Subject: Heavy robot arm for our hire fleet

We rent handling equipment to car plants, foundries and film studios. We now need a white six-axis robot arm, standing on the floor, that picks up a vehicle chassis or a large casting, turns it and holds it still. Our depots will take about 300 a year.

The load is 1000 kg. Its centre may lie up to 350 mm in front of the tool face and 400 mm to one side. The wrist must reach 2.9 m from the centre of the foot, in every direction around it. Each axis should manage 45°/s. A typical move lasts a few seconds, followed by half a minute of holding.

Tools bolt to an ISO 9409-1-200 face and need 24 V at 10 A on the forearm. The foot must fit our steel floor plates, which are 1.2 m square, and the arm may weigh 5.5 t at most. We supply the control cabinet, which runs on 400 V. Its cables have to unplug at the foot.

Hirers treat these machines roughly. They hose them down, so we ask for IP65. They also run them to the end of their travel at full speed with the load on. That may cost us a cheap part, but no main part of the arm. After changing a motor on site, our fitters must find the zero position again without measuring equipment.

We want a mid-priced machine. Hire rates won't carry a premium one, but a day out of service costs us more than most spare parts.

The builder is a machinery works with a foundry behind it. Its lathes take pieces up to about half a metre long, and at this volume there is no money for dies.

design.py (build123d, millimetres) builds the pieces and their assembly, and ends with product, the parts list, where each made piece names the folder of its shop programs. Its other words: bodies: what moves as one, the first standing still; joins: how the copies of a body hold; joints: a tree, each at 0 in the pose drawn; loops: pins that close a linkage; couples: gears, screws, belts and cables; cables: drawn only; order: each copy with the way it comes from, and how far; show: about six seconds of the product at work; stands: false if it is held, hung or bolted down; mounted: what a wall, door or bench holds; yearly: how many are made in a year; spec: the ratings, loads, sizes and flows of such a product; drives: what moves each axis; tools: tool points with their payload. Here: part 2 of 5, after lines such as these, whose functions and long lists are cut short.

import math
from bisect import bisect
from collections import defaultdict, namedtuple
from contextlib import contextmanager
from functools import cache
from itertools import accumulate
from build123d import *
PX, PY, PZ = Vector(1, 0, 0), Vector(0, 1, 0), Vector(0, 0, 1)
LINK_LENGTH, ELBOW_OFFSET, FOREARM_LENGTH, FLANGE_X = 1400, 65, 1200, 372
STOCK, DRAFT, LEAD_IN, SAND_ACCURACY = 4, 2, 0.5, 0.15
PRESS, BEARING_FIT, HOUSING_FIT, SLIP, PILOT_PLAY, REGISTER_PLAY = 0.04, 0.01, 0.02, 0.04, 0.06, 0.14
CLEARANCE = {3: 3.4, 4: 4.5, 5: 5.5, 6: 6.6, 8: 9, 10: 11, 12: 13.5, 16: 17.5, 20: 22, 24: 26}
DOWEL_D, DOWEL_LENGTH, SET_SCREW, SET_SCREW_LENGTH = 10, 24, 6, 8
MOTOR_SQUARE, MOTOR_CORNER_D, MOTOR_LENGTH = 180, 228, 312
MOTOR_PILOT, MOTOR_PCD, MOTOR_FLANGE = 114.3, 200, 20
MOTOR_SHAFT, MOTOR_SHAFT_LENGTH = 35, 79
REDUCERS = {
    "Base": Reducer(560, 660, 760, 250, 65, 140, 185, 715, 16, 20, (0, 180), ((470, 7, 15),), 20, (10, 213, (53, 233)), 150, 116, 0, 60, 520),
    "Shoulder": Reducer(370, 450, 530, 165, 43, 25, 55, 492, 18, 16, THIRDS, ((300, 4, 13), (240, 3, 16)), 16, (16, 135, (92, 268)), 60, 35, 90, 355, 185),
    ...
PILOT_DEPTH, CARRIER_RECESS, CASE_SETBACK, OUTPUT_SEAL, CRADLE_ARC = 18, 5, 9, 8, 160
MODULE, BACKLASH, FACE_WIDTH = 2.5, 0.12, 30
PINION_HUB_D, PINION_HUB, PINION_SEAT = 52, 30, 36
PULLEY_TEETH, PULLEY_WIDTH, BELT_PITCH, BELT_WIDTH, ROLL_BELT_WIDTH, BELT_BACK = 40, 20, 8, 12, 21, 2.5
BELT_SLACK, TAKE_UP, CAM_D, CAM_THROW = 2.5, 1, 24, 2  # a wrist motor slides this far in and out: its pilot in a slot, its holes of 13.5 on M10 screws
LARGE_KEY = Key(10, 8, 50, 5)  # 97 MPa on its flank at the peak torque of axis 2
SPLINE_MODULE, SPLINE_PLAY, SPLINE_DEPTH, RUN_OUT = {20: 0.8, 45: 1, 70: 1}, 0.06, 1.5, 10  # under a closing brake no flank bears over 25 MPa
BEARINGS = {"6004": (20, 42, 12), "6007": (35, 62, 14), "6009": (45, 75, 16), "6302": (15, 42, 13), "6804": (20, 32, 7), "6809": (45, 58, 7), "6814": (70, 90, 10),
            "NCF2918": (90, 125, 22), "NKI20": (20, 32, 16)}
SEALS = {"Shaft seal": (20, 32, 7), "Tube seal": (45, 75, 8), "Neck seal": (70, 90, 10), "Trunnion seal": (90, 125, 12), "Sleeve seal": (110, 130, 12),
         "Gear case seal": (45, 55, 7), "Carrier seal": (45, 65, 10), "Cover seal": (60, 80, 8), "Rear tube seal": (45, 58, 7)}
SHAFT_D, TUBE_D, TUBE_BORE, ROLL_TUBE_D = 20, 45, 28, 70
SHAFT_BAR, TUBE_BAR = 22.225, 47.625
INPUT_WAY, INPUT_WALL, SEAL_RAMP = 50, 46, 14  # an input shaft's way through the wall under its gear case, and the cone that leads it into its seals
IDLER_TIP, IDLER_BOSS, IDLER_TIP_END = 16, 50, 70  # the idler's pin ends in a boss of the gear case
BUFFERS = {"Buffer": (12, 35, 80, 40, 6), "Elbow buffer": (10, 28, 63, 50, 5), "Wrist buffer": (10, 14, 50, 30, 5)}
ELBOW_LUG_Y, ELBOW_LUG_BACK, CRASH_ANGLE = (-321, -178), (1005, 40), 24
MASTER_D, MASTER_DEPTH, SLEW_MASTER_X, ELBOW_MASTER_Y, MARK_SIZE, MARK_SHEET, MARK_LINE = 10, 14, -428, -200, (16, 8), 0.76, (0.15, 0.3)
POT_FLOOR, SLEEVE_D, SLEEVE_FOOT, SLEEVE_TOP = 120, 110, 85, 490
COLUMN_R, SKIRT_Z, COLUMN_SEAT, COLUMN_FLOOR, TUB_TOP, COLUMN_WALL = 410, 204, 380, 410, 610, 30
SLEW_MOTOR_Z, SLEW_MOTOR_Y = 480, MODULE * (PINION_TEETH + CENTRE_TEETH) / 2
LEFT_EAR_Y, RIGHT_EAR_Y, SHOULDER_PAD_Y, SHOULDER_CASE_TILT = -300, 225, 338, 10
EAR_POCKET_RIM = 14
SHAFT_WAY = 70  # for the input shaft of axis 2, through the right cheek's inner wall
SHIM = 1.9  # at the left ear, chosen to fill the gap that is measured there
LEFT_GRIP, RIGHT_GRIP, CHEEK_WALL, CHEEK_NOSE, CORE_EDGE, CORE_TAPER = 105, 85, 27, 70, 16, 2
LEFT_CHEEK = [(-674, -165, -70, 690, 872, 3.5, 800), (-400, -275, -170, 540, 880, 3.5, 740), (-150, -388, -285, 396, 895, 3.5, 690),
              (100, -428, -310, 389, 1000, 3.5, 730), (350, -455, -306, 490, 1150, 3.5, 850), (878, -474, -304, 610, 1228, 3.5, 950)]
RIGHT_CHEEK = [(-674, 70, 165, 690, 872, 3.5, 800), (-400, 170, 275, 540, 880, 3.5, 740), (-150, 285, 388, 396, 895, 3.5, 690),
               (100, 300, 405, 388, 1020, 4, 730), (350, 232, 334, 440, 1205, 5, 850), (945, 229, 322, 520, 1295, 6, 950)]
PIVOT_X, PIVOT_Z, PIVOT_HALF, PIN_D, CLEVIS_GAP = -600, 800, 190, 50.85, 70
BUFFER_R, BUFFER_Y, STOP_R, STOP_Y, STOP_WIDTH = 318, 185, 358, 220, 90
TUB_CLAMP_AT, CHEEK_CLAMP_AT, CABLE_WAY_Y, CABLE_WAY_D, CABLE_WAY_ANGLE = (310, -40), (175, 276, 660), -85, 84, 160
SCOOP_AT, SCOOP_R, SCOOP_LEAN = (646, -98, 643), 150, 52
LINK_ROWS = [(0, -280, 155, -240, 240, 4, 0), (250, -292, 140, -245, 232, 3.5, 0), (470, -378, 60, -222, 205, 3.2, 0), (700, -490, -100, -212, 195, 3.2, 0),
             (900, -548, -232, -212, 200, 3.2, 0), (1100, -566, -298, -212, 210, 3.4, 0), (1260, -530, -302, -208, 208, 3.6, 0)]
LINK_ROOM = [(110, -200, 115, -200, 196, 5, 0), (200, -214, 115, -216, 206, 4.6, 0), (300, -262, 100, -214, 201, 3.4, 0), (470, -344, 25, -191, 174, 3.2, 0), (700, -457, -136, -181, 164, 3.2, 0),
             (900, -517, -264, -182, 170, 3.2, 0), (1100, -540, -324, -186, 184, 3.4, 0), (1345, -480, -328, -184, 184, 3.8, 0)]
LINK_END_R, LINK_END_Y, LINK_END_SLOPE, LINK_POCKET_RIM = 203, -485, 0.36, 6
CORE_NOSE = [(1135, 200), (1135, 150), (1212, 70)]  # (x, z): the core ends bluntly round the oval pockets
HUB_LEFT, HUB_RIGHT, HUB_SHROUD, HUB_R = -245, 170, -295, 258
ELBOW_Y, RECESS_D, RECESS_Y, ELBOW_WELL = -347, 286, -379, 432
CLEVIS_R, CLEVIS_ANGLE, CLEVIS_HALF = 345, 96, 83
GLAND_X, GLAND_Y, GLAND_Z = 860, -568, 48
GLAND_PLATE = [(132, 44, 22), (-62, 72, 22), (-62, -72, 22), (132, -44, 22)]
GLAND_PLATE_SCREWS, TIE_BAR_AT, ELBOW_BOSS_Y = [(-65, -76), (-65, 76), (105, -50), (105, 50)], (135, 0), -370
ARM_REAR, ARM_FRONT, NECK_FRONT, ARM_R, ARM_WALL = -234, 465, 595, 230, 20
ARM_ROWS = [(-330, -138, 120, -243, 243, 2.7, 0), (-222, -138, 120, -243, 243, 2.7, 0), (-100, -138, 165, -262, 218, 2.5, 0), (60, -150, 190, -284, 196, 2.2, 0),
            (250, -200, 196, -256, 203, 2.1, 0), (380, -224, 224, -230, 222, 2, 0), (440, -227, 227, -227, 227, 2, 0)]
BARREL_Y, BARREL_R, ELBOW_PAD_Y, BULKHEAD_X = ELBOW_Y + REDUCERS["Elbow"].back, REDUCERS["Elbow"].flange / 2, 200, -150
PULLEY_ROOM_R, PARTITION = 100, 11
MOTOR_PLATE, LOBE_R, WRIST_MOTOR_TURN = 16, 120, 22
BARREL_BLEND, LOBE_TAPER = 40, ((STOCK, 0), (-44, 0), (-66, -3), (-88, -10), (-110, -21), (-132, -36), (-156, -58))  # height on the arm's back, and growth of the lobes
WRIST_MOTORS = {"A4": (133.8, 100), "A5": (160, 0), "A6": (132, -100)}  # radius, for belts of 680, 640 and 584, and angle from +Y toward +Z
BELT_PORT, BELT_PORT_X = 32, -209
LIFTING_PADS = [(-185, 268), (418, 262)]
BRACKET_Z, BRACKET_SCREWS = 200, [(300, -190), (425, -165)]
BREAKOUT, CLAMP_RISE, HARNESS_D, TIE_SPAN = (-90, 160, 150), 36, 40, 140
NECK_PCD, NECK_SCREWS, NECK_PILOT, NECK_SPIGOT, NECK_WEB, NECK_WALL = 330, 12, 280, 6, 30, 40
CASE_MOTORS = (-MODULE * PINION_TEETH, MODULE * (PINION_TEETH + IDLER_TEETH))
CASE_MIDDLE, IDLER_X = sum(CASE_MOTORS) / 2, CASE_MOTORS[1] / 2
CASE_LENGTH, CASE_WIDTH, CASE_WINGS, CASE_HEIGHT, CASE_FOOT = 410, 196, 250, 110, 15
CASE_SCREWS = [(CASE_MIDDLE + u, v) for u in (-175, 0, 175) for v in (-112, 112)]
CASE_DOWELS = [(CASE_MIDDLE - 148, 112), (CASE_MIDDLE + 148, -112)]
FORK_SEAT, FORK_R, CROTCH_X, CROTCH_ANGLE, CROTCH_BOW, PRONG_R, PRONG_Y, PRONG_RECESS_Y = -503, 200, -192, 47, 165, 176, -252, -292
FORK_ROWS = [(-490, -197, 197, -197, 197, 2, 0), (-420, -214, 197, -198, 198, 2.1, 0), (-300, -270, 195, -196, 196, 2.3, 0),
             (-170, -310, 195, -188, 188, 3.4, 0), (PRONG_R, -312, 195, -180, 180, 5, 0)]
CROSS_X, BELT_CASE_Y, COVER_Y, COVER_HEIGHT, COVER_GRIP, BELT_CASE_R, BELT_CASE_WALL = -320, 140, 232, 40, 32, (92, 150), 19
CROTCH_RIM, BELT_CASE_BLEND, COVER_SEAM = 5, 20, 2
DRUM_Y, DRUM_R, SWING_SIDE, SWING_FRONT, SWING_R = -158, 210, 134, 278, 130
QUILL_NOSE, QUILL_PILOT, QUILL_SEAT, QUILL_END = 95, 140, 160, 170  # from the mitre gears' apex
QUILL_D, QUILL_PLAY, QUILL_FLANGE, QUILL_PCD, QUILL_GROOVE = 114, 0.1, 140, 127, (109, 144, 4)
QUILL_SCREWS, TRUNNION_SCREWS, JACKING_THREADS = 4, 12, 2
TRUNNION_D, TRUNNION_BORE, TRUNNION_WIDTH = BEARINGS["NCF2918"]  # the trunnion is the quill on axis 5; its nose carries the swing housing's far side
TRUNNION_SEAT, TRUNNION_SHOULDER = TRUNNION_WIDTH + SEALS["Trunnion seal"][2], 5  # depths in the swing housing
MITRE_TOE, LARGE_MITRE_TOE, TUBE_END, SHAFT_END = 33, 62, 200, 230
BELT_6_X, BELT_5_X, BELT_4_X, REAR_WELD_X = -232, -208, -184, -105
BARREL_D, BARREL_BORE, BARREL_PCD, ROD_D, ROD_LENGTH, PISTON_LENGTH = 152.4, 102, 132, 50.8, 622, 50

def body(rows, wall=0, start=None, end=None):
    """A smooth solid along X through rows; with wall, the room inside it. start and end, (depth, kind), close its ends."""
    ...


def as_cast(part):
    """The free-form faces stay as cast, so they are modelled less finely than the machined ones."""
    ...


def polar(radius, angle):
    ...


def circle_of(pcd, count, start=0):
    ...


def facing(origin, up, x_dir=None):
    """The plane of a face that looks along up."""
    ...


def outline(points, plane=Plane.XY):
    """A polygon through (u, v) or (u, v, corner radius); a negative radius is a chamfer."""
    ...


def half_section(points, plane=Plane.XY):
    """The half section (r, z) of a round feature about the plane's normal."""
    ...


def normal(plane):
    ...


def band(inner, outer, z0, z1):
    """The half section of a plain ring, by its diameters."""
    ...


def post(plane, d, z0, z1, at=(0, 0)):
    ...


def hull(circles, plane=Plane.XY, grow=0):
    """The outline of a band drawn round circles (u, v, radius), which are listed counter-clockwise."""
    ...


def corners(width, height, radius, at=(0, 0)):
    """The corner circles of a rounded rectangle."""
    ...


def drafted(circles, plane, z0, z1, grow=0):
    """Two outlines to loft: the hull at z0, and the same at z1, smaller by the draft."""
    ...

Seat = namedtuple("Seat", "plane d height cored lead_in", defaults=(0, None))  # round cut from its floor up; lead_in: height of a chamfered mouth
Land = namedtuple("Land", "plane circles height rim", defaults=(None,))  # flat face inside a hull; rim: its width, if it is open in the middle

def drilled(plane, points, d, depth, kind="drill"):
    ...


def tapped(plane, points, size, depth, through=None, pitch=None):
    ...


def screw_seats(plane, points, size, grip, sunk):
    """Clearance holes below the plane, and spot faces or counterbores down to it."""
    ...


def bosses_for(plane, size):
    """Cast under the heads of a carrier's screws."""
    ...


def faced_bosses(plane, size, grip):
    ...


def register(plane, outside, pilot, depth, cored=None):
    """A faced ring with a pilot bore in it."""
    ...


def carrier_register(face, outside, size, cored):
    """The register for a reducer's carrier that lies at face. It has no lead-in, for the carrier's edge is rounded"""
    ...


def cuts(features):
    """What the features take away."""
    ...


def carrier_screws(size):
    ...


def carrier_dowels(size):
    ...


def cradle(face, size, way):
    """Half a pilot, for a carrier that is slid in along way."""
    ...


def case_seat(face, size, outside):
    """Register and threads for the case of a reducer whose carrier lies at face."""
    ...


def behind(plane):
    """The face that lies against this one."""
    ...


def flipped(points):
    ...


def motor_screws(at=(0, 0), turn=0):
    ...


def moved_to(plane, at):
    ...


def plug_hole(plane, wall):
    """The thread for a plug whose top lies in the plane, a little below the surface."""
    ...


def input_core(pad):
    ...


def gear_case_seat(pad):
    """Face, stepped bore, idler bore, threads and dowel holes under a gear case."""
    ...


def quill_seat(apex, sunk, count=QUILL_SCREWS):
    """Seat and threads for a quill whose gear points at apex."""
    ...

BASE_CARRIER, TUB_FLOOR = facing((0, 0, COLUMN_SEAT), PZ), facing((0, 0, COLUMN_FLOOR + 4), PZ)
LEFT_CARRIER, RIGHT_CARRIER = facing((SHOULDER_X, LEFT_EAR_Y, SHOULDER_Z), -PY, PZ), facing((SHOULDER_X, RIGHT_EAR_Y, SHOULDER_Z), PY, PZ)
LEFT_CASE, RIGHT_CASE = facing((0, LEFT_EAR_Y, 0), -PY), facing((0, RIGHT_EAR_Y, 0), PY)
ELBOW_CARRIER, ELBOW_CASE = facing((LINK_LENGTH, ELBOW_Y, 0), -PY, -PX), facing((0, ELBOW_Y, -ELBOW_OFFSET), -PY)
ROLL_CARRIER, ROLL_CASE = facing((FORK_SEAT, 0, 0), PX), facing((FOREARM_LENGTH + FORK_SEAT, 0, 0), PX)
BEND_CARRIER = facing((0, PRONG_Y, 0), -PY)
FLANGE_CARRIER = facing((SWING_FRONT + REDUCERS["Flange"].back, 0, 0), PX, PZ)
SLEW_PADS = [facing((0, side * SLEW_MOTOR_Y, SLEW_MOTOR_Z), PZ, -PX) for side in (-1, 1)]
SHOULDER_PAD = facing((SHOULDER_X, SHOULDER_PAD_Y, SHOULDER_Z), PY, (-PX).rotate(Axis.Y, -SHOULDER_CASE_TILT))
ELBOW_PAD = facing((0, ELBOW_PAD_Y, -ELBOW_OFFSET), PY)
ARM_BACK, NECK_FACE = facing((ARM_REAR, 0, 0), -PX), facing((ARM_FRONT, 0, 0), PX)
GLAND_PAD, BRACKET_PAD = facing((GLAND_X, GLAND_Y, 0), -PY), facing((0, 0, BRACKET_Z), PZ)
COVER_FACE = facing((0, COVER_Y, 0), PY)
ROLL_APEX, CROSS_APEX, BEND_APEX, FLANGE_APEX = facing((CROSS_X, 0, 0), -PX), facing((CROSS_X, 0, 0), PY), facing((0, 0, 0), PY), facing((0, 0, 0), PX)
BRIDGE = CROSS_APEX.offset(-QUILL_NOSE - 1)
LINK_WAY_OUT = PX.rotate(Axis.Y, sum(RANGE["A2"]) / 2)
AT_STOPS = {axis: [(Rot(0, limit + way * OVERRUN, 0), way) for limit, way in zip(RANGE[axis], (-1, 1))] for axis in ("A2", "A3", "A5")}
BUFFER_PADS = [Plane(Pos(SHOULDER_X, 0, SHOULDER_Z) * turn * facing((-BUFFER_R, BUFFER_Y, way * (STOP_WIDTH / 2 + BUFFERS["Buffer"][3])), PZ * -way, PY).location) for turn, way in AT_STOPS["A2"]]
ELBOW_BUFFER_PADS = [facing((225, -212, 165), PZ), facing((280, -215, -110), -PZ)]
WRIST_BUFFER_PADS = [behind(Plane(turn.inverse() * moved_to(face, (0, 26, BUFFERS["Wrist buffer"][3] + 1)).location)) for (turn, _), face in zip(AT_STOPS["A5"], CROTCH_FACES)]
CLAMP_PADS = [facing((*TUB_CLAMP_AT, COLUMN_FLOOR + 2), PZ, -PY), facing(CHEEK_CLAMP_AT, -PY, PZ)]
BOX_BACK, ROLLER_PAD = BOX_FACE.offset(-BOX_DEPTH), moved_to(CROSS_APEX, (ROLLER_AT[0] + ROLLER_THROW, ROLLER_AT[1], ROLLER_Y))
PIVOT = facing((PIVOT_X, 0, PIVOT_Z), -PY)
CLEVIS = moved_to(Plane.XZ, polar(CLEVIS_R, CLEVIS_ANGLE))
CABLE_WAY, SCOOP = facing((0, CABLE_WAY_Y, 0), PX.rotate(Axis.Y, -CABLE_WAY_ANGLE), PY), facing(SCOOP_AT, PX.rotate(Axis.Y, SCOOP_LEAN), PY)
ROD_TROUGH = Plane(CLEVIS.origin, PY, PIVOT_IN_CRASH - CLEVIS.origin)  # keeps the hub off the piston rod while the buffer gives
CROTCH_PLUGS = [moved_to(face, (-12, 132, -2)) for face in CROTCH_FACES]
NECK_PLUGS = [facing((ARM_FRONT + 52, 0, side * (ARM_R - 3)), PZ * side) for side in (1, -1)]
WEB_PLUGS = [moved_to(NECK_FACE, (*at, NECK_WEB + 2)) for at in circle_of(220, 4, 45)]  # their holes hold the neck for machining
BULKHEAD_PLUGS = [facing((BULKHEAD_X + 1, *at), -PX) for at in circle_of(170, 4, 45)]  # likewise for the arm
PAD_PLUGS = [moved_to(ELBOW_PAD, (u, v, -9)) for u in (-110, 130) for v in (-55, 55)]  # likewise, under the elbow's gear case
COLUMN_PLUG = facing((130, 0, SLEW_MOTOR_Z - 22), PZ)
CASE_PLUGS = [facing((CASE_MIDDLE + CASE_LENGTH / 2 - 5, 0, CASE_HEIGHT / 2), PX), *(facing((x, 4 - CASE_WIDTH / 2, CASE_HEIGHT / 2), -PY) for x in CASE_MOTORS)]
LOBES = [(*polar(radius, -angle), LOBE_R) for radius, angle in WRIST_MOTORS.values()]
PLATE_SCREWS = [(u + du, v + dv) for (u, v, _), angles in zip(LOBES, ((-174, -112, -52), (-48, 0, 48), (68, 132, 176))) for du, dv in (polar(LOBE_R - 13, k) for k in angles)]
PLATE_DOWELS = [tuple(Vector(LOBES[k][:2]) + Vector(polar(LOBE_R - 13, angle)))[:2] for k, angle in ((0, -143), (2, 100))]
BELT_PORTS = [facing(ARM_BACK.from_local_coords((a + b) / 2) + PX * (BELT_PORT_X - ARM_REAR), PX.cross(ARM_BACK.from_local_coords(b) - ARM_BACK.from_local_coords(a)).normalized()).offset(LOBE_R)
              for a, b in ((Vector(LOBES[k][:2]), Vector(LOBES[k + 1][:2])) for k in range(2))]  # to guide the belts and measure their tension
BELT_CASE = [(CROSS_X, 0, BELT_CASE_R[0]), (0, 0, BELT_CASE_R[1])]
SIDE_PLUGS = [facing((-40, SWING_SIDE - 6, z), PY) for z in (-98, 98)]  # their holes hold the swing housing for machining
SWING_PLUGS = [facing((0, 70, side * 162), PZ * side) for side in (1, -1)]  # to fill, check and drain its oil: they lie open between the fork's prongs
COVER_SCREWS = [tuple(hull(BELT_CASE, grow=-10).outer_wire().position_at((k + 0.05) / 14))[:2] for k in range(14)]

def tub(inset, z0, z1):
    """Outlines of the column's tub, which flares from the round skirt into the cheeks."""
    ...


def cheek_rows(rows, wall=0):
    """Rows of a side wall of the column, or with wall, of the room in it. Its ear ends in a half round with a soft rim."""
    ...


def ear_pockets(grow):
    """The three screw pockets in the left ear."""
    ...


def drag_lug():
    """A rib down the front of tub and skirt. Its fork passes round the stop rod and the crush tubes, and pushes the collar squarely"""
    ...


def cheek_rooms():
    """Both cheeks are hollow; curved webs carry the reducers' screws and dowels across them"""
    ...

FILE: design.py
@cache
def column_casting():
    with BuildPart() as casting:
        revolve(half_section([(0, COLUMN_SEAT - STOCK), (276, COLUMN_SEAT - STOCK), (276, COLUMN_SEAT - CARRIER_RECESS - STOCK), (300, COLUMN_SEAT - CARRIER_RECESS - STOCK),
                              (310, COLUMN_SEAT + 5), (COLUMN_R - 26, COLUMN_SEAT + 5, -12), (COLUMN_R - 26, SKIRT_Z), (COLUMN_R + 4, SKIRT_Z, -3),
                              (COLUMN_R, COLUMN_FLOOR - 4), (COLUMN_R - 8, COLUMN_FLOOR + 2), (0, COLUMN_FLOOR + 2)]))
        loft(tub(0, COLUMN_FLOOR - 20, TUB_TOP))
        add(drag_lug())
        loft(tub(COLUMN_WALL - 2, COLUMN_FLOOR + 2, TUB_TOP + 10), mode=Mode.SUBTRACT)
        add(post(RIGHT_CARRIER, 2 * STOP_R + 20, -125, 10), mode=Mode.SUBTRACT)  # room for the link arm's stop
        revolve(half_section([(0, -60), (SCOOP_R + 52, -60), (SCOOP_R - 8, 0, 20), (SCOOP_R + 52, 60), (0, 60)], SCOOP), normal(SCOOP), mode=Mode.SUBTRACT)  # a rounded dip in the rim, for the cables
        add(post(Plane.XY.offset(SKIRT_Z), 36, 4, 34, (SLEW_MASTER_X + 3, 0)))
        add([body(cheek_rows(rows), start=(CHEEK_NOSE, "y")) for rows in (LEFT_CHEEK, RIGHT_CHEEK)])
        add(cheek_rooms(), mode=Mode.SUBTRACT)
        with BuildSketch(Plane.XZ):  # windows
            with Locations((35, 745)):
                Ellipse(92, 140, rotation=-24)
            with Locations((-330, 715)):
                Ellipse(62, 38, rotation=-20)
        extrude(amount=500, both=True, mode=Mode.SUBTRACT)
        for face in (LEFT_CARRIER.offset(SHIM), RIGHT_CARRIER):
            add([post(face, REDUCERS["Shoulder"].carrier - 2, -STOCK, 24), cradle(face, REDUCERS["Shoulder"], -LINK_WAY_OUT)])
        loft(drafted(corners(CASE_LENGTH + 10, CASE_WINGS + 10, 30, (CASE_MIDDLE, 0)), SHOULDER_PAD, -28, STOCK))
        add(post(SHOULDER_PAD, 90, -INPUT_WALL, 0))
        add([post(RIGHT_CARRIER, SHAFT_WAY, -10, 45), *input_core(SHOULDER_PAD)], mode=Mode.SUBTRACT)
        add(ear_pockets(0), mode=Mode.SUBTRACT)
        fillet(casting.edges(Select.NEW), EAR_POCKET_RIM)
        add(bosses_for(LEFT_CARRIER.offset(LEFT_GRIP), REDUCERS["Shoulder"]) + bosses_for(TUB_FLOOR, REDUCERS["Base"]))
        for side in (PIVOT, behind(PIVOT)):
            revolve(half_section([(0, CLEVIS_GAP / 2), (62, CLEVIS_GAP / 2, -4), (57, PIVOT_HALF + STOCK, -5), (0, PIVOT_HALF + STOCK)], side), normal(side))
        for pad in BUFFER_PADS:  # abutments: the peak torque of axis 2 and the load's weight are 260 kN here, and bend them with 160 MPa
            extrude(hull(corners(140, BUFFERS["Buffer"][2] + 4, 36, (28, 0)), pad), -80)
        add(post(CLAMP_PADS[1], 36, -34, 0))
        # Gear room of axis 1 with two motor pads
        revolve(half_section([(0, COLUMN_FLOOR), (198, COLUMN_FLOOR), (192, SLEW_MOTOR_Z - 20, -9), (0, SLEW_MOTOR_Z - 20)]))
        for pad in SLEW_PADS:
            loft(drafted(corners(MOTOR_SQUARE + 10, MOTOR_SQUARE + 10, 25), pad, COLUMN_FLOOR - SLEW_MOTOR_Z, STOCK))
            revolve(half_section([(0, -120), (74, -120), (74, -36, -6), (MOTOR_PILOT / 2 - STOCK, -34), (MOTOR_PILOT / 2 - STOCK, 10), (0, 10)], pad), normal(pad), mode=Mode.SUBTRACT)
        revolve(half_section([(0, 360), (176, 360), (176, 434, -5), (60, 434), (60, 500), (0, 500)]), mode=Mode.SUBTRACT)
    return casting.part


EAR_SEATS = [Seat(behind(face), REDUCERS["Shoulder"].carrier, CARRIER_RECESS) for face in (LEFT_CARRIER.offset(SHIM), RIGHT_CARRIER)]
SLEW_LANDS = [Land(pad, corners(MOTOR_SQUARE + 12, MOTOR_SQUARE + 12, 20), STOCK + 1) for pad in SLEW_PADS]
CLAMP_THREADS = [hole for pad in CLAMP_PADS for hole in tapped(pad, [(0, 0)], 10, 17)]


def column_features():
    base, shoulder = REDUCERS["Base"], REDUCERS["Shoulder"]
    under, dome = behind(BASE_CARRIER), facing((0, 0, SLEW_MOTOR_Z - 24), PZ)
    features = [*carrier_register(BASE_CARRIER, 612, base, 352), *register(dome, 150, SLEEVE_D + 20, 12, 120), *EAR_SEATS, *SLEW_LANDS, *CLAMP_THREADS,
                *faced_bosses(TUB_FLOOR, base, TUB_FLOOR.origin.Z - COLUMN_SEAT), *faced_bosses(LEFT_CARRIER.offset(LEFT_GRIP), shoulder, LEFT_GRIP),
                *screw_seats(RIGHT_CARRIER.offset(RIGHT_GRIP), carrier_screws(shoulder), shoulder.row_screw, RIGHT_GRIP, 34),
                *drilled(under, flipped(carrier_dowels(base)), DOWEL_D, 13, "ream"), *gear_case_seat(SHOULDER_PAD), *plug_hole(COLUMN_PLUG, 30),
                *drilled(facing((-430, 0, COLUMN_FLOOR + 9), -PX), [(0, 0)], 16, 65),  # drains the tub
                *drilled(facing((SLEW_MASTER_X, 0, SKIRT_Z + 4), -PZ), [(0, 0)], MASTER_D, 32, "ream"), *drilled(RIGHT_CARRIER.offset(102), [(-BUFFER_R, 0)], MASTER_D, 102, "ream")]
    for face, ear in ((LEFT_CARRIER, LEFT_GRIP), (RIGHT_CARRIER, SHOULDER_PAD_Y - RIGHT_EAR_Y)):
        features += drilled(face.offset(ear), carrier_dowels(shoulder), shoulder.dowels[0], ear + 1, "ream")
    for pad in SLEW_PADS:
        features += [Seat(pad.offset(-10), MOTOR_PILOT, 10, MOTOR_PILOT - 2 * STOCK, 10), *tapped(pad, motor_screws(), 12, 24)]
    for side in (PIVOT, behind(PIVOT)):
        features += [Seat(side.offset(PIVOT_HALF), 84, 30, PIN_D), Seat(side.offset(CLEVIS_GAP / 2 - 1), PIN_D, PIVOT_HALF - CLEVIS_GAP / 2 + 2, PIN_D - 2 * STOCK)]
    return features + [hole for pad in BUFFER_PADS for hole in tapped(pad, [(0, 0)], 12, 38)]


def make_column():
    with BuildPart() as column:
        add(column_casting())
        add(cuts(column_features()), mode=Mode.SUBTRACT)
    return as_cast(column.part)


# ---------------------------------------------------------------- Link arm

def link_end():
    """Rows round the elbow, where the outer side runs out at a slant."""
    inner, rows = LINK_ROWS[-1][2], []
    for angle in (0, 14, 28, 41, 53, 63, 71, 78, 83):
        high, out = polar(LINK_END_R, angle)
        outer = LINK_END_Y + LINK_END_SLOPE * out + 30 * (out / LINK_END_R) ** 12
        rows.append((LINK_LENGTH + out, outer, inner, -high, high, 3.8, 0))
    return rows


def elbow_lug():
    """The outline (x, z) of the lug whose two flanks meet the arm's buffers."""
    _, _, d, height, _ = BUFFERS["Elbow buffer"]
    flanks = [(Pos(LINK_LENGTH, 0, 0) * turn * Pos(0, 0, ELBOW_OFFSET) * pad.location * Pos(way * u, 0, height)).position
              for (turn, way), pad in zip(AT_STOPS["A3"], ELBOW_BUFFER_PADS) for u in (-d / 2, d / 2)]
    return [*((p.X, p.Z, 4) for p in flanks), (*ELBOW_LUG_BACK, 40)]


@cache
def link_skin():
    axis_2, pin = facing((0, 0, 0), PY, -PX), polar(CLEVIS_R, CLEVIS_ANGLE)
    with BuildPart() as skin:
        revolve(half_section([(0, HUB_SHROUD), (286, HUB_SHROUD, -3), (286, -190, 200), (HUB_R, -70, 200), (HUB_R, 60, 150), (270, 115, 100),
                              (270, HUB_RIGHT + STOCK), (0, HUB_RIGHT + STOCK)], axis_2), Axis.Y)
        add(post(ROD_TROUGH, ROD_D + 4, 60, 400), mode=Mode.SUBTRACT)
        add(body(LINK_ROWS + link_end()))
        add(post(ELBOW_CARRIER, ELBOW_WELL, -70, -1), mode=Mode.SUBTRACT)
        revolve(half_section([(0, -CARRIER_RECESS - STOCK), (208, -CARRIER_RECESS - STOCK), (208, 22, 60), (165, 60), (0, 60)], ELBOW_CARRIER), normal(ELBOW_CARRIER))
        for y in (-CLEVIS_HALF - STOCK, CLEVIS_GAP / 2):  # clevis for the balancer
            extrude(hull([(*pin, 70), (-90, 190, 40), (135, 170, 40)], Plane.XZ.offset(y)), CLEVIS_HALF + STOCK - CLEVIS_GAP / 2)
        stop = [(-252, 30), (-255, 160), (-278, 160, 5), (-278, STOP_Y, 5), (-STOP_R, STOP_Y, 8), (-STOP_R, 140, 20)]  # meets the buffers
        extrude(outline(stop), STOP_WIDTH / 2, both=True, taper=DRAFT)
        extrude(outline(elbow_lug(), Plane.XZ.offset(-ELBOW_LUG_Y[1])), ELBOW_LUG_Y[1] - ELBOW_LUG_Y[0])
        loft(drafted(GLAND_PLATE, GLAND_PAD, -116, STOCK, 6))
        boss = facing((LINK_LENGTH + LINK_END_R, ELBOW_BOSS_Y, 0), PX)
        revolve(half_section([(0, -10), (22, -10), (12, 12), (0, 12)], boss), normal(boss))
    return skin.part


def oval_pockets(grow):
    """The two oval pockets below the elbow."""
    rim = lambda side, y, size: Wire([Edge.make_ellipse(138 * size + grow, 62 * size + grow, facing((1160, y, side * 104), -PY, PX.rotate(Axis.Y, -side * 23)))])
    return [Solid.make_loft([rim(side, y, size) for y, size in ((grow - 372, 0.55), (-395, 0.8), (-460, 0.96), (-590, 1.08))]) for side in (-1, 1)]


@cache
def link_room():
    axis_2, bore = facing((0, 0, 0), PY, PZ), REDUCERS["Shoulder"].body / 2 - STOCK
    with BuildPart() as room:
        add(body(LINK_ROOM))
        revolve(half_section([(0, -204), (262, -204), (295, -237), (295, -300), (0, -300)], axis_2), Axis.Y, mode=Mode.SUBTRACT)  # the left reducer's seat is a full ring
        revolve(half_section([(0, HUB_SHROUD - 5), (271, HUB_SHROUD - 5), (271, HUB_LEFT - STOCK), (bore, HUB_LEFT - STOCK), (bore, -202, -4), (256, -196, -6),
                              (232, -70, 50), (246, 122, -6), (bore, 127, -4), (bore, HUB_RIGHT + 10), (0, HUB_RIGHT + 10)], axis_2), Axis.Y)
        add([*oval_pockets(15), post(ELBOW_CARRIER, ELBOW_WELL + 48, -40, 22), post(ELBOW_CARRIER, RECESS_D + 66, 0, 290), post(ROD_TROUGH, ROD_D + 48, 0, 400)], mode=Mode.SUBTRACT)
        beyond = [(LINK_LENGTH, CORE_NOSE[0][1]), *CORE_NOSE]
        extrude(outline([*beyond, *[(x, -z) for x, z in reversed(beyond)]], Plane.XZ), 600, both=True, mode=Mode.SUBTRACT)
        extrude(hull([(80, 0, 45), (-5, 45, 31), (-5, -45, 31)], GLAND_PAD.offset(-28)), -110)
        add(post(CABLE_WAY, CABLE_WAY_D, 200, 300))  # cable way
    return room.part


@cache
def link_pockets():
    """The screw recess at the elbow, and two oval pockets that open into the hollow."""
    with BuildPart() as pockets:
        floor = ELBOW_Y - RECESS_Y + STOCK
        revolve(half_section([(0, floor - 6), (72, floor - 6), (78, floor), (RECESS_D / 2 + 17, floor, -4), (RECESS_D / 2 + 17, 106, 60), (RECESS_D / 2, 161, 60), (RECESS_D / 2, 250), (0, 250)], ELBOW_CARRIER), normal(ELBOW_CARRIER))
        add(oval_pockets(0))
        for side in (-1, 1):
            add(post(Plane((1110, -468, side * 80), PZ, (-1, 0.3, 0)), 88, 0, 120))
    return pockets.part


@cache
def link_casting():
    with BuildPart() as casting:
        add(link_skin())
        add(link_pockets(), mode=Mode.SUBTRACT)
        fillet(casting.edges(Select.NEW), LINK_POCKET_RIM)
        add(link_room(), mode=Mode.SUBTRACT)
    return casting.part


ELBOW_MASTER = drilled(facing((ELBOW_LUG_BACK[0] + 20, ELBOW_MASTER_Y, 0), -PX), [(0, 0)], MASTER_D, 100, "ream")


def link_features():
    shoulder, elbow = REDUCERS["Shoulder"], REDUCERS["Elbow"]
    inner, recess = behind(ELBOW_CARRIER), ELBOW_CARRIER.offset(ELBOW_Y - RECESS_Y)
    return [*case_seat(LEFT_CASE, shoulder, 538), *case_seat(RIGHT_CASE, shoulder, 546), *carrier_register(ELBOW_CARRIER, 422, elbow, 0),
            Seat(recess, RECESS_D - 4, STOCK, 150), *drilled(recess, carrier_screws(elbow), CLEARANCE[16], ELBOW_Y - RECESS_Y + 1),
            *drilled(inner, flipped(carrier_dowels(elbow)), DOWEL_D, 13, "ream"),
            Seat(CLEVIS.offset(-CLEVIS_HALF - 1), PIN_D, 2 * CLEVIS_HALF + 2, PIN_D - 2 * STOCK),
            *[Seat(side.offset(CLEVIS_HALF), 84, STOCK + 1, PIN_D) for side in (CLEVIS, behind(CLEVIS))],
            Land(GLAND_PAD, corners(256, 256, 26, (32, 0)), STOCK + 1), *tapped(GLAND_PAD, GLAND_PLATE_SCREWS, 10, 18),
            *drilled(GLAND_PAD, [(0, -GLAND_Z), (0, GLAND_Z)], 50, 28), *ELBOW_MASTER,
            *drilled(facing((-BUFFER_R, STOP_Y, 0), PY), [(0, 0)], MASTER_D, MASTER_DEPTH, "ream"),
            *[hole for mouth in grease_ports(shoulder) for hole in drilled(Plane(LEFT_CASE.location * mouth.offset(22).location), [(0, 0)], 20, 19)]]  # to the left reducer's plugs


def make_link_arm():
    with BuildPart() as link:
        add(link_casting())
        add(cuts(link_features()), mode=Mode.SUBTRACT)
    return as_cast(link.part)


# ---------------------------------------------------------------- Arm

ELBOW_PAD_RIM = corners(CASE_LENGTH + 16, CASE_WINGS + 16, 33, (CASE_MIDDLE, 0))


def arm_trunk():
    """The forearm, blended into the elbow's barrel."""
    barrel = facing((0, BARREL_Y, -ELBOW_OFFSET), -PY, -PX)
    with BuildPart() as trunk:
        add(body(ARM_ROWS))
        revolve(half_section([(0, -235), (BARREL_R - 70, -235), (BARREL_R - 3, -138, 120), (BARREL_R, STOCK), (0, STOCK)], barrel), normal(barrel))
        fillet(trunk.edges(Select.NEW), BARREL_BLEND)
        split(bisect_by=ARM_BACK.offset(STOCK - 1), keep=Keep.BOTTOM)
    return trunk.part


@cache
def arm_skin():
    with BuildPart() as skin:
        loft(drafted(corners(110, 76, 20, (222, -205)), BRACKET_PAD, -250, -50, 4))
        extrude(hull(corners(84, 52, 10, (222, -205)), BRACKET_PAD.offset(-68)), -200, mode=Mode.SUBTRACT)
        add(arm_trunk())
        revolve(half_section([(0, -70), (ARM_R - 14, -70), (ARM_R, -36, 60), (ARM_R, STOCK), (0, STOCK)], NECK_FACE), Axis.X)
        loft([hull(LOBES, ARM_BACK.offset(z), grow) for z, grow in LOBE_TAPER], ruled=True)
        extrude(hull(ELBOW_PAD_RIM, ELBOW_PAD.offset(-2), 1), 100, mode=Mode.SUBTRACT)
        loft(drafted(ELBOW_PAD_RIM, ELBOW_PAD, -150, STOCK))
        for x, z in LIFTING_PADS:
            loft([hull([(0, 27, r), (0, -27, r)], facing((x, 0, z + rise), PZ)) for rise, r in ((-62, 30), (-4, 21), (0, 17))], ruled=True)
        loft(drafted([(430, -160, 28), (300, -130, 28), (290, -200, 28)], BRACKET_PAD, -34, 0, 5))
        extrude(outline([(-222, 170), (-100, 170), (-195, 20)], facing((300, 0, 0), PX)), 14, both=True)
        add([post(pad, 64, -depth, 0) for pad, depth in zip(ELBOW_BUFFER_PADS, (45, 80))])
        add([post(pad, 66, 0, 50) for pad in ELBOW_BUFFER_PADS], mode=Mode.SUBTRACT)
        add(post(facing(BREAKOUT, PZ), 44, -100, 0))
    return skin.part


@cache
def arm_room():
    barrel, bore = facing((0, BARREL_Y, -ELBOW_OFFSET), -PY), REDUCERS["Elbow"].body / 2 - STOCK
    rows = [(BULKHEAD_X + 8, -138, 155, -258, 222, 2.5, 0), *ARM_ROWS[3:-1], (ARM_FRONT - 34, *ARM_ROWS[-1][1:])]
    pulley_room, partition = [(0, 0, PULLEY_ROOM_R), (*LOBES[0][:2], 48)], PULLEY_ROOM_R + PARTITION
    with BuildPart() as belt_room:
        extrude(hull(LOBES, ARM_BACK.offset(10), -26), -76)
        add(post(barrel, 2 * (bore + 9 + PARTITION), BARREL_Y + PULLEY_ROOM_R + 1, 0), mode=Mode.SUBTRACT)
    with BuildPart() as room:
        revolve(half_section([(0, -215), (bore - 30, -215), (bore + 9, -140, 60), (bore, -24), (bore, 10), (0, 10)], barrel), normal(barrel))
        extrude(hull(corners(partition, 400, 10, (-partition / 2, ELBOW_OFFSET)), facing((BULKHEAD_X + 8, 0, 0), -PX)), 100, mode=Mode.SUBTRACT)  # bulkhead
        add(belt_room.part)
        extrude(hull(ELBOW_PAD_RIM, ELBOW_PAD.offset(-14), 13), 100, mode=Mode.SUBTRACT)
        add(body(rows, ARM_WALL))
        extrude(hull(corners(CASE_LENGTH - 44, CASE_WINGS - 46, 24, (CASE_MIDDLE, 0)), ELBOW_PAD.offset(-ARM_WALL - 4)), -130)
        extrude(hull([(0, 0, 55), (IDLER_X, 0, 32)], ELBOW_PAD), -INPUT_WALL, mode=Mode.SUBTRACT)
        extrude(hull(pulley_room, facing((BULKHEAD_X, 0, 0), -PX), PARTITION - 1), -22, mode=Mode.SUBTRACT)
        add([post(mouth, 32, 1, 20) for mouth in PAD_PLUGS])
        add(post(NECK_FACE, NECK_PILOT - 2 * STOCK, -60, 10))
        add(post(ARM_BACK, BEARINGS["6814"][1] - 2 * STOCK, -130, 0))
        add(input_core(ELBOW_PAD))
        extrude(hull(pulley_room, ARM_BACK.offset(-30)), ARM_REAR - BULKHEAD_X + 30)
    return room.part


@cache
def arm_casting():
    with BuildPart() as casting:
        add(arm_skin())
        add(arm_room(), mode=Mode.SUBTRACT)
    return casting.part


def arm_through_holes():
    return [hole for mouth in BULKHEAD_PLUGS + PAD_PLUGS for hole in plug_hole(mouth, 24)]


def arm_features():
    _, outside, width = BEARINGS["6814"]
    features = [Land(ARM_BACK, [(u, v, r + 3) for u, v, r in LOBES], STOCK + 1, 34), *tapped(ARM_BACK, PLATE_SCREWS, 8, 18),
                Seat(facing((BULKHEAD_X + width + 2, 0, 0), -PX), outside - HOUSING_FIT, width + 3, outside - 2 * STOCK),
                *register(NECK_FACE, 2 * ARM_R + 6, NECK_PILOT, 8), *tapped(NECK_FACE, circle_of(NECK_PCD, NECK_SCREWS, 15), 16, 39),
                *case_seat(ELBOW_CASE, REDUCERS["Elbow"], 2 * BARREL_R + 6), *gear_case_seat(ELBOW_PAD),
                *tapped(BRACKET_PAD, BRACKET_SCREWS, 10, 18), *tapped(facing(BREAKOUT, PZ), [(0, 0)], 10, 18), *drilled(ARM_BACK, PLATE_DOWELS, DOWEL_D, 13, "ream"),
                *drilled(facing((0, ELBOW_MASTER_Y, -ELBOW_OFFSET - BARREL_R), -PZ), [(0, 0)], MASTER_D, MASTER_DEPTH, "ream")]
    for pad in ELBOW_BUFFER_PADS:
        features += tapped(pad, [(0, 0)], 10, 31)
    for mouth in BELT_PORTS:
        features += tapped(mouth, [(0, 0)], BELT_PORT, 16, 28)
    for x, z in LIFTING_PADS:
        features += tapped(facing((x, 0, z), PZ), [(0, 0)], 16, 24)
    return features


def make_arm():
    with BuildPart() as arm:
        add(arm_casting())
        add(cuts(arm_through_holes() + arm_features()), mode=Mode.SUBTRACT)
    return as_cast(arm.part)


@cache
def neck_casting():
    bore, eye, length = REDUCERS["Roll"].body / 2 - STOCK, BEARINGS["6814"][1] / 2 - STOCK, NECK_FRONT - ARM_FRONT
    with BuildPart() as casting:
        revolve(half_section([(eye - 1, -NECK_SPIGOT), (NECK_PILOT / 2 + STOCK, -NECK_SPIGOT), (NECK_PILOT / 2 + STOCK + 1, -STOCK), (ARM_R + 2, -STOCK), (ARM_R - 1, length + STOCK),
                              (bore + 1, length + STOCK), (bore - 2, NECK_WEB + 3, 8), (eye + 1, NECK_WEB + 3)], NECK_FACE), Axis.X)
    return casting.part


def neck_features():
    eye, web = BEARINGS["6814"][1], NECK_SPIGOT + NECK_WEB + 3.5
    return [*case_seat(ROLL_CASE, REDUCERS["Roll"], 2 * ARM_R + 6), Seat(NECK_FACE.offset(-NECK_SPIGOT - 0.5), eye - HOUSING_FIT, web, eye - 2 * STOCK - 2, web),
            *[hole for mouth in NECK_PLUGS + WEB_PLUGS for hole in plug_hole(mouth, NECK_WALL)],
            *screw_seats(NECK_FACE.offset(NECK_WEB), circle_of(NECK_PCD, NECK_SCREWS, 15), 16, NECK_WEB + STOCK, 4)]


def make_wrist_neck():
    spigot = (NECK_PILOT - REGISTER_PLAY) / 2
    with BuildPart() as neck:
        add(neck_casting())
        revolve(half_section([(spigot, -20), (spigot, 0), (ARM_R - 1, 0), (ARM_R + 4, 5), (ARM_R + 4, -20)], NECK_FACE), Axis.X, mode=Mode.SUBTRACT)
        add(cuts(neck_features()), mode=Mode.SUBTRACT)
    return neck.part


# ---------------------------------------------------------------- Wrist housings

def crotch(tip, side):
    """The scooped gap in which the swing housing turns, side wide each way."""
    bow = CROTCH_BOW * (side / PRONG_Y) ** 2
    with BuildPart() as gap:
        with BuildSketch() as scoop:
            with BuildLine():
                Bezier((tip + bow, -side), (tip - bow, 0), (tip + bow, side))
                Polyline((tip + bow, side), (500, side), (500, -side), (tip + bow, -side))
            make_face()
        for way in (-1, 1):
            extrude(scoop.sketch, 330, (-PX).rotate(Axis.Y, way * CROTCH_ANGLE))
    return gap.part

@cache
def fork_skin():
    side = 3 - PRONG_Y
    belt_case = (BELT_CASE_Y, -12), (BELT_CASE_Y + 4, -4), (BELT_CASE_Y + 12, 0), (COVER_Y - 4, 0), (COVER_Y - 2, -COVER_SEAM), (COVER_Y + STOCK, -COVER_SEAM)
    with BuildPart() as gap:
        add(crotch(CROTCH_X, side))
        revolve(half_section([(0, -side), (DRUM_R + 8, -side), (DRUM_R + 8, -52, 20), (182, -46, 10), (172, BELT_CASE_Y), (0, BELT_CASE_Y)], facing((0, 0, 0), PY)), Axis.Y)
    with BuildPart() as skin:
        add(body(FORK_ROWS, end=(PRONG_R, "y")))
        extrude(hull(BELT_CASE, COVER_FACE.offset(-5), -1), 65 - COVER_Y)
        fillet(skin.edges(Select.NEW), BELT_CASE_BLEND)
        revolve(half_section([(0, -CARRIER_RECESS - STOCK), (FORK_R, -CARRIER_RECESS - STOCK), (FORK_R, 26, 30), (FORK_R - 12, 50), (0, 50)], ROLL_CARRIER), Axis.X)
        add(gap.part, mode=Mode.SUBTRACT)
        fillet(skin.edges(Select.NEW), CROTCH_RIM)
        add([post(BEND_CARRIER, REDUCERS["Bend"].carrier - 2, -STOCK, 10), cradle(BEND_CARRIER, REDUCERS["Bend"], -PX)])
        loft([hull(BELT_CASE, facing((0, y, 0), PY), grow) for y, grow in belt_case], ruled=True)
    return skin.part


@cache
def fork_room():
    with BuildPart() as room:
        add(body([(FORK_SEAT + 44, -202, 197, -197, 197, 2, 0), *FORK_ROWS[1:4]], 24))
        add([crotch(CROTCH_X - 24, 330), post(BEND_CARRIER, 2 * DRUM_R + 62, -230, 90), post(BEND_APEX, 404, -60, BELT_CASE_Y)], mode=Mode.SUBTRACT)
        extrude(hull(BELT_CASE, facing((0, BELT_CASE_Y - 4, 0), PY), -2), 80, mode=Mode.SUBTRACT)
        extrude(hull(corners(320, 70, 10), BRIDGE), -22, mode=Mode.SUBTRACT)  # carries the far end of the cross shaft
        add(post(BRIDGE, BRIDGE_SEAT.cored, -23, 1))
        add([post(apex, QUILL_D - 2 * STOCK, 120, 200) for apex in (ROLL_APEX, CROSS_APEX, BEND_APEX)])
        add(post(ROLL_APEX, QUILL_FLANGE + 10, QUILL_SEAT + STOCK, 200))
        extrude(hull(BELT_CASE, COVER_FACE.offset(10), -BELT_CASE_WALL), QUILL_SEAT + STOCK - COVER_Y - 10)
    return room.part


@cache
def fork_casting():
    floor = PRONG_Y - PRONG_RECESS_Y + STOCK
    with BuildPart() as casting:
        add(fork_skin())
        add(fork_room(), mode=Mode.SUBTRACT)
        add(post(ROLLER_PAD, 34, -18, STOCK))  # for the tension rollers
        revolve(half_section([(0, floor - 6), (82, floor - 6), (88, floor), (128, floor, 4), (136, floor + 50), (0, floor + 50)], BEND_CARRIER), Axis.Y, mode=Mode.SUBTRACT)  # screw recess
    return casting.part


BEND_SEAT = Seat(behind(BEND_CARRIER), REDUCERS["Bend"].carrier, CARRIER_RECESS)
BRIDGE_BORE, BRIDGE_DEPTH = BEARINGS["6302"][1], BEARINGS["6302"][2] - 1
BRIDGE_SEAT = Seat(BRIDGE.offset(-BRIDGE_DEPTH), BRIDGE_BORE - HOUSING_FIT, BRIDGE_DEPTH, BRIDGE_BORE - 2 * STOCK, BRIDGE_DEPTH)
PRONG_HOLES = drilled(facing((0, PRONG_RECESS_Y, 0), -PY), circle_of(80, 6, 30), CLEARANCE[12], PRONG_Y - PRONG_RECESS_Y + 1)  # hold the fork for machining


def fork_features():
    roll, bend, back, prong = REDUCERS["Roll"], REDUCERS["Bend"], behind(ROLL_CARRIER), PRONG_Y - PRONG_RECESS_Y
    heads = BEND_CARRIER.offset(prong)
    return [*carrier_register(ROLL_CARRIER, 2 * FORK_R + 6, roll, QUILL_FLANGE + 10), *quill_seat(ROLL_APEX, STOCK + 1),
            *tapped(back, flipped(carrier_screws(roll)), 16, 35, 38), *drilled(back, flipped(carrier_dowels(roll)), DOWEL_D, 13, "ream"),
            Land(COVER_FACE, [(u, v, r + 3) for u, v, r in BELT_CASE], STOCK + 1, BELT_CASE_WALL + 6), *tapped(COVER_FACE, COVER_SCREWS, 8, 16),
            *quill_seat(CROSS_APEX, STOCK + 1), BRIDGE_SEAT, *quill_seat(BEND_APEX, STOCK + 1, TRUNNION_SCREWS), BEND_SEAT,
            Seat(heads, 246, STOCK, 170), *drilled(heads, carrier_screws(bend), CLEARANCE[16], prong + 1), *drilled(heads, carrier_dowels(bend), DOWEL_D, prong + 1, "ream"),
            *[hole for mouth in CROTCH_PLUGS for hole in plug_hole(mouth, 26)],
            Seat(ROLLER_PAD, 38, STOCK + 1), *tapped(ROLLER_PAD, [(0, 0)], 10, 23)]


def make_wrist_fork():
    with BuildPart() as fork:
        add(fork_casting())
        add(cuts(PRONG_HOLES + fork_features()), mode=Mode.SUBTRACT)
    return as_cast(fork.part)


@cache
def cover_casting():
    with BuildPart() as casting:
        extrude(hull(BELT_CASE, Plane.XY.offset(-STOCK)), COVER_HEIGHT + STOCK, taper=DRAFT)
        fillet(casting.edges().group_by(Axis.Z)[-1], 18)
        extrude(hull(BELT_CASE, Plane.XY.offset(-STOCK), -BELT_CASE_WALL - 2), COVER_HEIGHT + STOCK - 10, taper=2 * DRAFT, mode=Mode.SUBTRACT)
        fillet(casting.faces().filter_by(Plane.XY).sort_by(Axis.Z)[1].edges(), 8)
    return casting.part


def cover_features():
    return [Land(behind(Plane.XY), [(u, v, r + 3) for u, v, r in BELT_CASE], STOCK + 1, BELT_CASE_WALL + 9),
            *screw_seats(Plane.XY.offset(COVER_GRIP), COVER_SCREWS, 8, COVER_GRIP, COVER_HEIGHT - COVER_GRIP)]


def make_fork_cover():
    with BuildPart() as cover:
        add(cover_casting())
        add(cuts(cover_features()), mode=Mode.SUBTRACT)
    return cover.part


@cache
def swing_skin():
    rim = REDUCERS["Flange"].flange / 2
    with BuildPart() as skin:
        revolve(half_section([(0, DRUM_Y - STOCK), (DRUM_R, DRUM_Y - STOCK), (DRUM_R, -62, 26), (172, -56, 10), (160, SWING_SIDE - 8, 30), (80, SWING_SIDE - 2),
                              (76, SWING_SIDE + STOCK), (0, SWING_SIDE + STOCK)], facing((0, 0, 0), PY, -PX)), Axis.Y)
        revolve(half_section([(0, 60), (SWING_R - 22, 60), (SWING_R, 185, 40), (rim, 228, 20), (rim, SWING_FRONT + STOCK), (0, SWING_FRONT + STOCK)], FLANGE_APEX), Axis.X)
        add([post(pad, 54, -45, 0) for pad in WRIST_BUFFER_PADS])
        add([post(pad, 54, 0, 20) for pad in WRIST_BUFFER_PADS], mode=Mode.SUBTRACT)
    return skin.part


@cache
def swing_room():
    drum, nose = REDUCERS["Bend"].body / 2 - STOCK, REDUCERS["Flange"].body / 2 - STOCK
    side, wall, boss = TRUNNION_BORE / 2 - STOCK, QUILL_D / 2 - STOCK, SWING_SIDE - TRUNNION_SEAT - TRUNNION_SHOULDER
    with BuildPart() as room:
        revolve(half_section([(0, DRUM_Y - 10), (drum, DRUM_Y - 10), (drum, -82, -5), (142, -74, -6), (138, 102, -12), (side + 28, 103, 8), (side + 20, boss, 8), (side, boss),
                              (side, SWING_SIDE + 10), (0, SWING_SIDE + 10)], facing((0, 0, 0), PY, -PX)), Axis.Y)
        revolve(half_section([(0, 90), (62, 90), (62, QUILL_PILOT - 4), (wall, QUILL_PILOT - 4), (wall, QUILL_SEAT + STOCK), (77, QUILL_SEAT + STOCK), (80, 178), (nose, 208, -4),
                              (nose, SWING_FRONT + 10), (0, SWING_FRONT + 10)], FLANGE_APEX), Axis.X)
    return room.part


@cache
def swing_casting():
    with BuildPart() as casting:
        add(swing_skin())
        add(swing_room(), mode=Mode.SUBTRACT)
    return casting.part


def swing_features():
    return [*case_seat(BEND_CARRIER, REDUCERS["Bend"], 2 * DRUM_R + 6), *register(facing((0, SWING_SIDE, 0), PY), 164, TRUNNION_BORE - HOUSING_FIT, TRUNNION_SEAT),
            *case_seat(FLANGE_CARRIER, REDUCERS["Flange"], REDUCERS["Flange"].flange + 6), *quill_seat(FLANGE_APEX, STOCK + 1),
            *[hole for mouth in SIDE_PLUGS + SWING_PLUGS for hole in plug_hole(mouth, 26)], *[hole for pad in WRIST_BUFFER_PADS for hole in tapped(pad, [(0, 0)], 10, 17)]]


def make_swing_housing():
    with BuildPart() as swing:
        add(swing_casting())
        add(cuts(swing_features()), mode=Mode.SUBTRACT)
    return as_cast(swing.part)


# ---------------------------------------------------------------- Motor mounts

@cache
def gear_case_casting():
    middle, foot = (CASE_MIDDLE, 0), Plane.XY.offset(-STOCK)
    with BuildPart() as casting:
        extrude(hull(corners(CASE_LENGTH - 2, CASE_WIDTH, 22, middle), foot), CASE_HEIGHT + 2 * STOCK, taper=1.5)
        extrude(hull(corners(CASE_LENGTH + 2, CASE_WINGS, 26, middle), foot), CASE_FOOT + 3 + STOCK, taper=DRAFT)
        extrude(hull(corners(CASE_LENGTH - 36, CASE_WIDTH - 36, 30, middle), foot), CASE_HEIGHT + STOCK - 32, taper=DRAFT, mode=Mode.SUBTRACT)
        fillet(casting.faces().filter_by(Plane.XY).sort_by(Axis.Z)[-2].edges(), 8)
        loft(drafted(corners(40, 60, 14, (IDLER_X - 4, 0)), Plane.XY, CASE_HEIGHT - 30, IDLER_BOSS))  # carries the idler pin's tip
        with Locations([(x, 0, CASE_HEIGHT - 15) for x in CASE_MOTORS]):
            Cone(MOTOR_PILOT / 2 - 3, MOTOR_PILOT / 2 - 5, 44, mode=Mode.SUBTRACT)
    return casting.part


def gear_case_features():
    top, under, middle = Plane.XY.offset(CASE_HEIGHT), behind(Plane.XY), (CASE_MIDDLE, 0)
    features = [Land(under, corners(CASE_LENGTH + 8, CASE_WINGS + 6, 28, middle), STOCK + 1), *drilled(under, flipped(CASE_DOWELS), DOWEL_D, CASE_FOOT + 6, "ream"),
                Land(top, corners(CASE_LENGTH, CASE_WIDTH, 20, middle), STOCK + 1), *screw_seats(Plane.XY.offset(CASE_FOOT), CASE_SCREWS, 10, CASE_FOOT, 4)]
    features += drilled(under.offset(-IDLER_BOSS), [(IDLER_X, 0)], IDLER_TIP, IDLER_TIP_END - IDLER_BOSS + 3, "ream")
    features += [hole for mouth in CASE_PLUGS for hole in plug_hole(mouth, 22)]
    for x in CASE_MOTORS:
        features += [Seat(moved_to(top, (x, 0, -34)), MOTOR_PILOT, 34, MOTOR_PILOT - 10, 34), *tapped(top, motor_screws((x, 0)), 12, 23)]
    return features


def make_gear_case():
    with BuildPart() as case:
        add(gear_case_casting())
        add(cuts(gear_case_features()), mode=Mode.SUBTRACT)
    return case.part


def pilot_slots():
    """The end circles of the slots that guide the wrist motors."""
    return [[(*polar(radius + shift, -angle), MOTOR_PILOT / 2 + 0.1) for shift in (-BELT_SLACK, TAKE_UP)] for radius, angle in WRIST_MOTORS.values()]


def cam_places():
    """A cam screw bears on the inner side of each wrist motor's flange"""
    reach = (MOTOR_SQUARE + CAM_D) / 2
    return [Pos(u, v, MOTOR_PLATE) * Rot(0, 0, side - WRIST_MOTOR_TURN) * Pos(reach, along) for (u, v, _), (side, along) in zip(LOBES, ((90, 20), (180, 50), (270, 20)))]


def motor_plate_features():
    top = Plane.XY.offset(MOTOR_PLATE)
    threads = [at for radius, angle in WRIST_MOTORS.values() for at in motor_screws(polar(radius + (TAKE_UP - BELT_SLACK) / 2, -angle), -WRIST_MOTOR_TURN)]
    threads += [tuple(cam.position)[:2] for cam in cam_places()]
    return [*screw_seats(top.offset(-9), PLATE_SCREWS, 8, MOTOR_PLATE - 9, 9), *drilled(top, PLATE_DOWELS, DOWEL_D, MOTOR_PLATE + 1, "ream"), *tapped(top, threads, 10, MOTOR_PLATE + 4)]


def make_motor_plate():
    with BuildPart() as plate:
        extrude(hull(LOBES), MOTOR_PLATE)
        for slot in pilot_slots():
            extrude(hull(slot), MOTOR_PLATE, mode=Mode.SUBTRACT)
        add(cuts(motor_plate_features()), mode=Mode.SUBTRACT)
    return plate.part


# ---------------------------------------------------------------- Turned pieces

Turned = namedtuple("Turned", "start outside inside keys grooves splines lead ramp", defaults=((), (), (), (), LEAD_IN, 0))
"""outside and inside: (diameter, z at which it ends), from start on; keys: (key, shaft diameter, z of its middle); grooves: (diameter, z, width); splines: (size, from, to);
ramp: the length of a cone in place of the first shoulder."""


def stepped(start, steps, way, lead, ramp=0):
    """The (r, z) line of a stepped shaft (way 1) or bore (way -1), with a lead-in at both ends."""
    line = [p for (d, z1), z0 in zip(steps, [start] + [z for _, z in steps]) for p in ((d / 2, z0), (d / 2, z1))]
    if ramp:
        line[2] = line[2][0], line[2][1] + ramp
    (r0, z0), (r1, z1) = line[0], line[-1]
    return [(r0 - way * lead, z0), (r0, z0 + lead), *line[1:-1], (r1, z1 - lead), (r1 - way * lead, z1)]


def key_plane(key, d, z):
    return Plane((d / 2 - key.sunk, 0, z), PZ, PX)


def key_outline(key, plane):
    reach = (key.length - key.width) / 2
    return hull([(reach, 0, key.width / 2), (-reach, 0, key.width / 2)], plane)


def keyway_reach(key, bore):
    return bore / 2 + key.height - key.sunk + 0.3


def keyway(key, bore):
    top, half = keyway_reach(key, bore), (key.width + SLIP) / 2
    return outline([(0, -half), (top, -half), (top, half), (0, half)])


def turned(shape):
    end = shape.outside[-1][1]
    bore = stepped(shape.start, shape.inside, -1, shape.lead) if shape.inside else [(0, shape.start), (0, end)]
    with BuildPart() as piece:
        revolve(half_section(stepped(shape.start, shape.outside, 1, shape.lead, shape.ramp) + bore[::-1]))
        for d, z, width in shape.grooves:
            revolve(band(d, d + 20, z, z + width), mode=Mode.SUBTRACT)
        for key, d, z in shape.keys:
            extrude(key_outline(key, key_plane(key, d, z)), key.height, mode=Mode.SUBTRACT)
        for d, z0, z1 in shape.splines:
            with BuildSketch(Plane.XY.offset(z0)):
                Circle(d / 2 + 1)
                add(toothed(spline_teeth(d), SPLINE_MODULE[d], SPLINE_PLAY), mode=Mode.SUBTRACT)
            extrude(amount=z1 - z0, mode=Mode.SUBTRACT)
    return piece.part


def toothed(teeth, module=MODULE, backlash=BACKLASH, addendum=1):
    """The outline of an involute spur gear or spline, 20 degrees, with a tooth on +x."""
    pitch, angle = module * teeth / 2, math.radians(20)
    base, root, tip = pitch * math.cos(angle), pitch - (2.25 - addendum) * module, pitch + addendum * module
    involute = lambda a: math.tan(a) - a
    half = lambda r: math.degrees((math.pi * module / 2 - backlash) / (2 * pitch) + involute(angle) - involute(math.acos(min(base / r, 1))))
    radii, edges = (max(base, root), pitch, tip), []
    for k in range(teeth):
        up, down = ([polar(r, 360 * k / teeth + side * half(r)) for r in (root, *radii)] for side in (-1, 1))
        edges += [Edge.make_three_point_arc(*up[1:]), Edge.make_line(up[-1], down[-1]), Edge.make_three_point_arc(*down[:0:-1]),
                  Edge.make_line(down[0], polar(root, 360 * (k + 1) / teeth - half(root)))]
        if base > root:
            edges += [Edge.make_line(*up[:2]), Edge.make_line(*down[:2])]
    return Face(Wire(edges))


def spline_teeth(d):
    return round(d / SPLINE_MODULE[d]) - 2


def spline_gaps(d):
    """What the broach takes out of a hub."""
    return toothed(spline_teeth(d), SPLINE_MODULE[d], 0, 1.15)


def hub_bore(d):
    return d - 2 * SPLINE_DEPTH


def tips(d):
    """A spline's outside, over which bearings and seals pass."""
    return d - 0.2


def relief(d, z=0):
    """The groove in which the hob runs out."""
    return round(d - 4.5 * SPLINE_MODULE[d] - 0.1, 1), z, RUN_OUT


def clip_groove(clip, end, way):
    """A circlip's groove at the +z (way 1) or -z end."""
    return clip.groove, end - way * clip.end - (way < 0) * clip.width, clip.width


SHAFT_SEAT, TUBE_SEAT, INPUT_COLLAR, SOCKET_BAR = SHAFT_D + BEARING_FIT, TUBE_D + BEARING_FIT, 41, 41.275
THIN_WIDTH, SHAFT_BEARING, TUBE_BEARING = BEARINGS["6804"][2], BEARINGS["6804"][1] - BEARING_FIT, BEARINGS["6809"][1] - BEARING_FIT
GEAR_TOP = CASE_HEIGHT - PINION_SEAT - PINION_HUB  # above the pad of a gear case
GEAR_FOOT = GEAR_TOP - FACE_WIDTH
INPUT_BEARING = GEAR_FOOT - PINION_HUB - BEARINGS["6007"][2]
IDLER_BEARINGS = [GEAR_FOOT + 3 + k * BEARINGS["6004"][2] for k in range(3)]
ROLL_BEARING_X = BULKHEAD_X + 2
REAR_SEAL_ROOM = SEALS["Shaft seal"][2] + 1  # between pulley and bearings, a lip seal keeps the neck's grease, which fills the long shafts, out of the belt room
BEND_BEARING_X, FLANGE_BEARING_X = (x + PULLEY_WIDTH + RUN_OUT + REAR_SEAL_ROOM for x in (BELT_5_X, BELT_6_X))
QUILL_BORE, QUILL_WIDTH, NEEDLE_WIDTH = BEARINGS["6009"][1] - BEARING_FIT, BEARINGS["6009"][2], BEARINGS["NKI20"][2]
TUBE_SEAL_Z, SHAFT_SEAL_Z = QUILL_END - 1 - SEALS["Tube seal"][2], TUBE_END - 1 - SEALS["Shaft seal"][2]
GUARD_GROOVE = 75, 3, 4


def input_shaft(pad_y, shoulder_y, end_y, key_ys):
    """From the gear case's pad to the input gears of the reducers. The seals run on its thick middle, so that the keys pass through them."""
    keys = [(LARGE_KEY, MOTOR_SHAFT, y - pad_y) for y in key_ys] + [(LARGE_KEY, MOTOR_SHAFT, GEAR_FOOT)]
    return Turned(end_y - pad_y, [(MOTOR_SHAFT - SLIP, shoulder_y - pad_y), (TUBE_SEAT, INPUT_BEARING - 2), (INPUT_COLLAR, INPUT_BEARING), (MOTOR_SHAFT + BEARING_FIT, GEAR_TOP)],
                  keys=keys, ramp=SEAL_RAMP)


def quill_tube(start, toe_bearing, far_bearing):
    """toe_bearing, far_bearing: the widths of the bearings in it."""
    return Turned(start, [(tips(TUBE_D), QUILL_NOSE), (TUBE_SEAT, QUILL_NOSE + QUILL_WIDTH), (TUBE_BAR, TUBE_SEAL_Z - QUILL_WIDTH), (TUBE_SEAT, QUILL_END), (tips(TUBE_D), TUBE_END)],
                  [(SHAFT_BEARING, start + toe_bearing), (TUBE_BORE, SHAFT_SEAL_Z - far_bearing), (SHAFT_BEARING, TUBE_END)],
                  grooves=[relief(TUBE_D, QUILL_NOSE - RUN_OUT), relief(TUBE_D, QUILL_END)], splines=[(TUBE_D, start, QUILL_NOSE - RUN_OUT), (TUBE_D, QUILL_END + RUN_OUT, TUBE_END)])
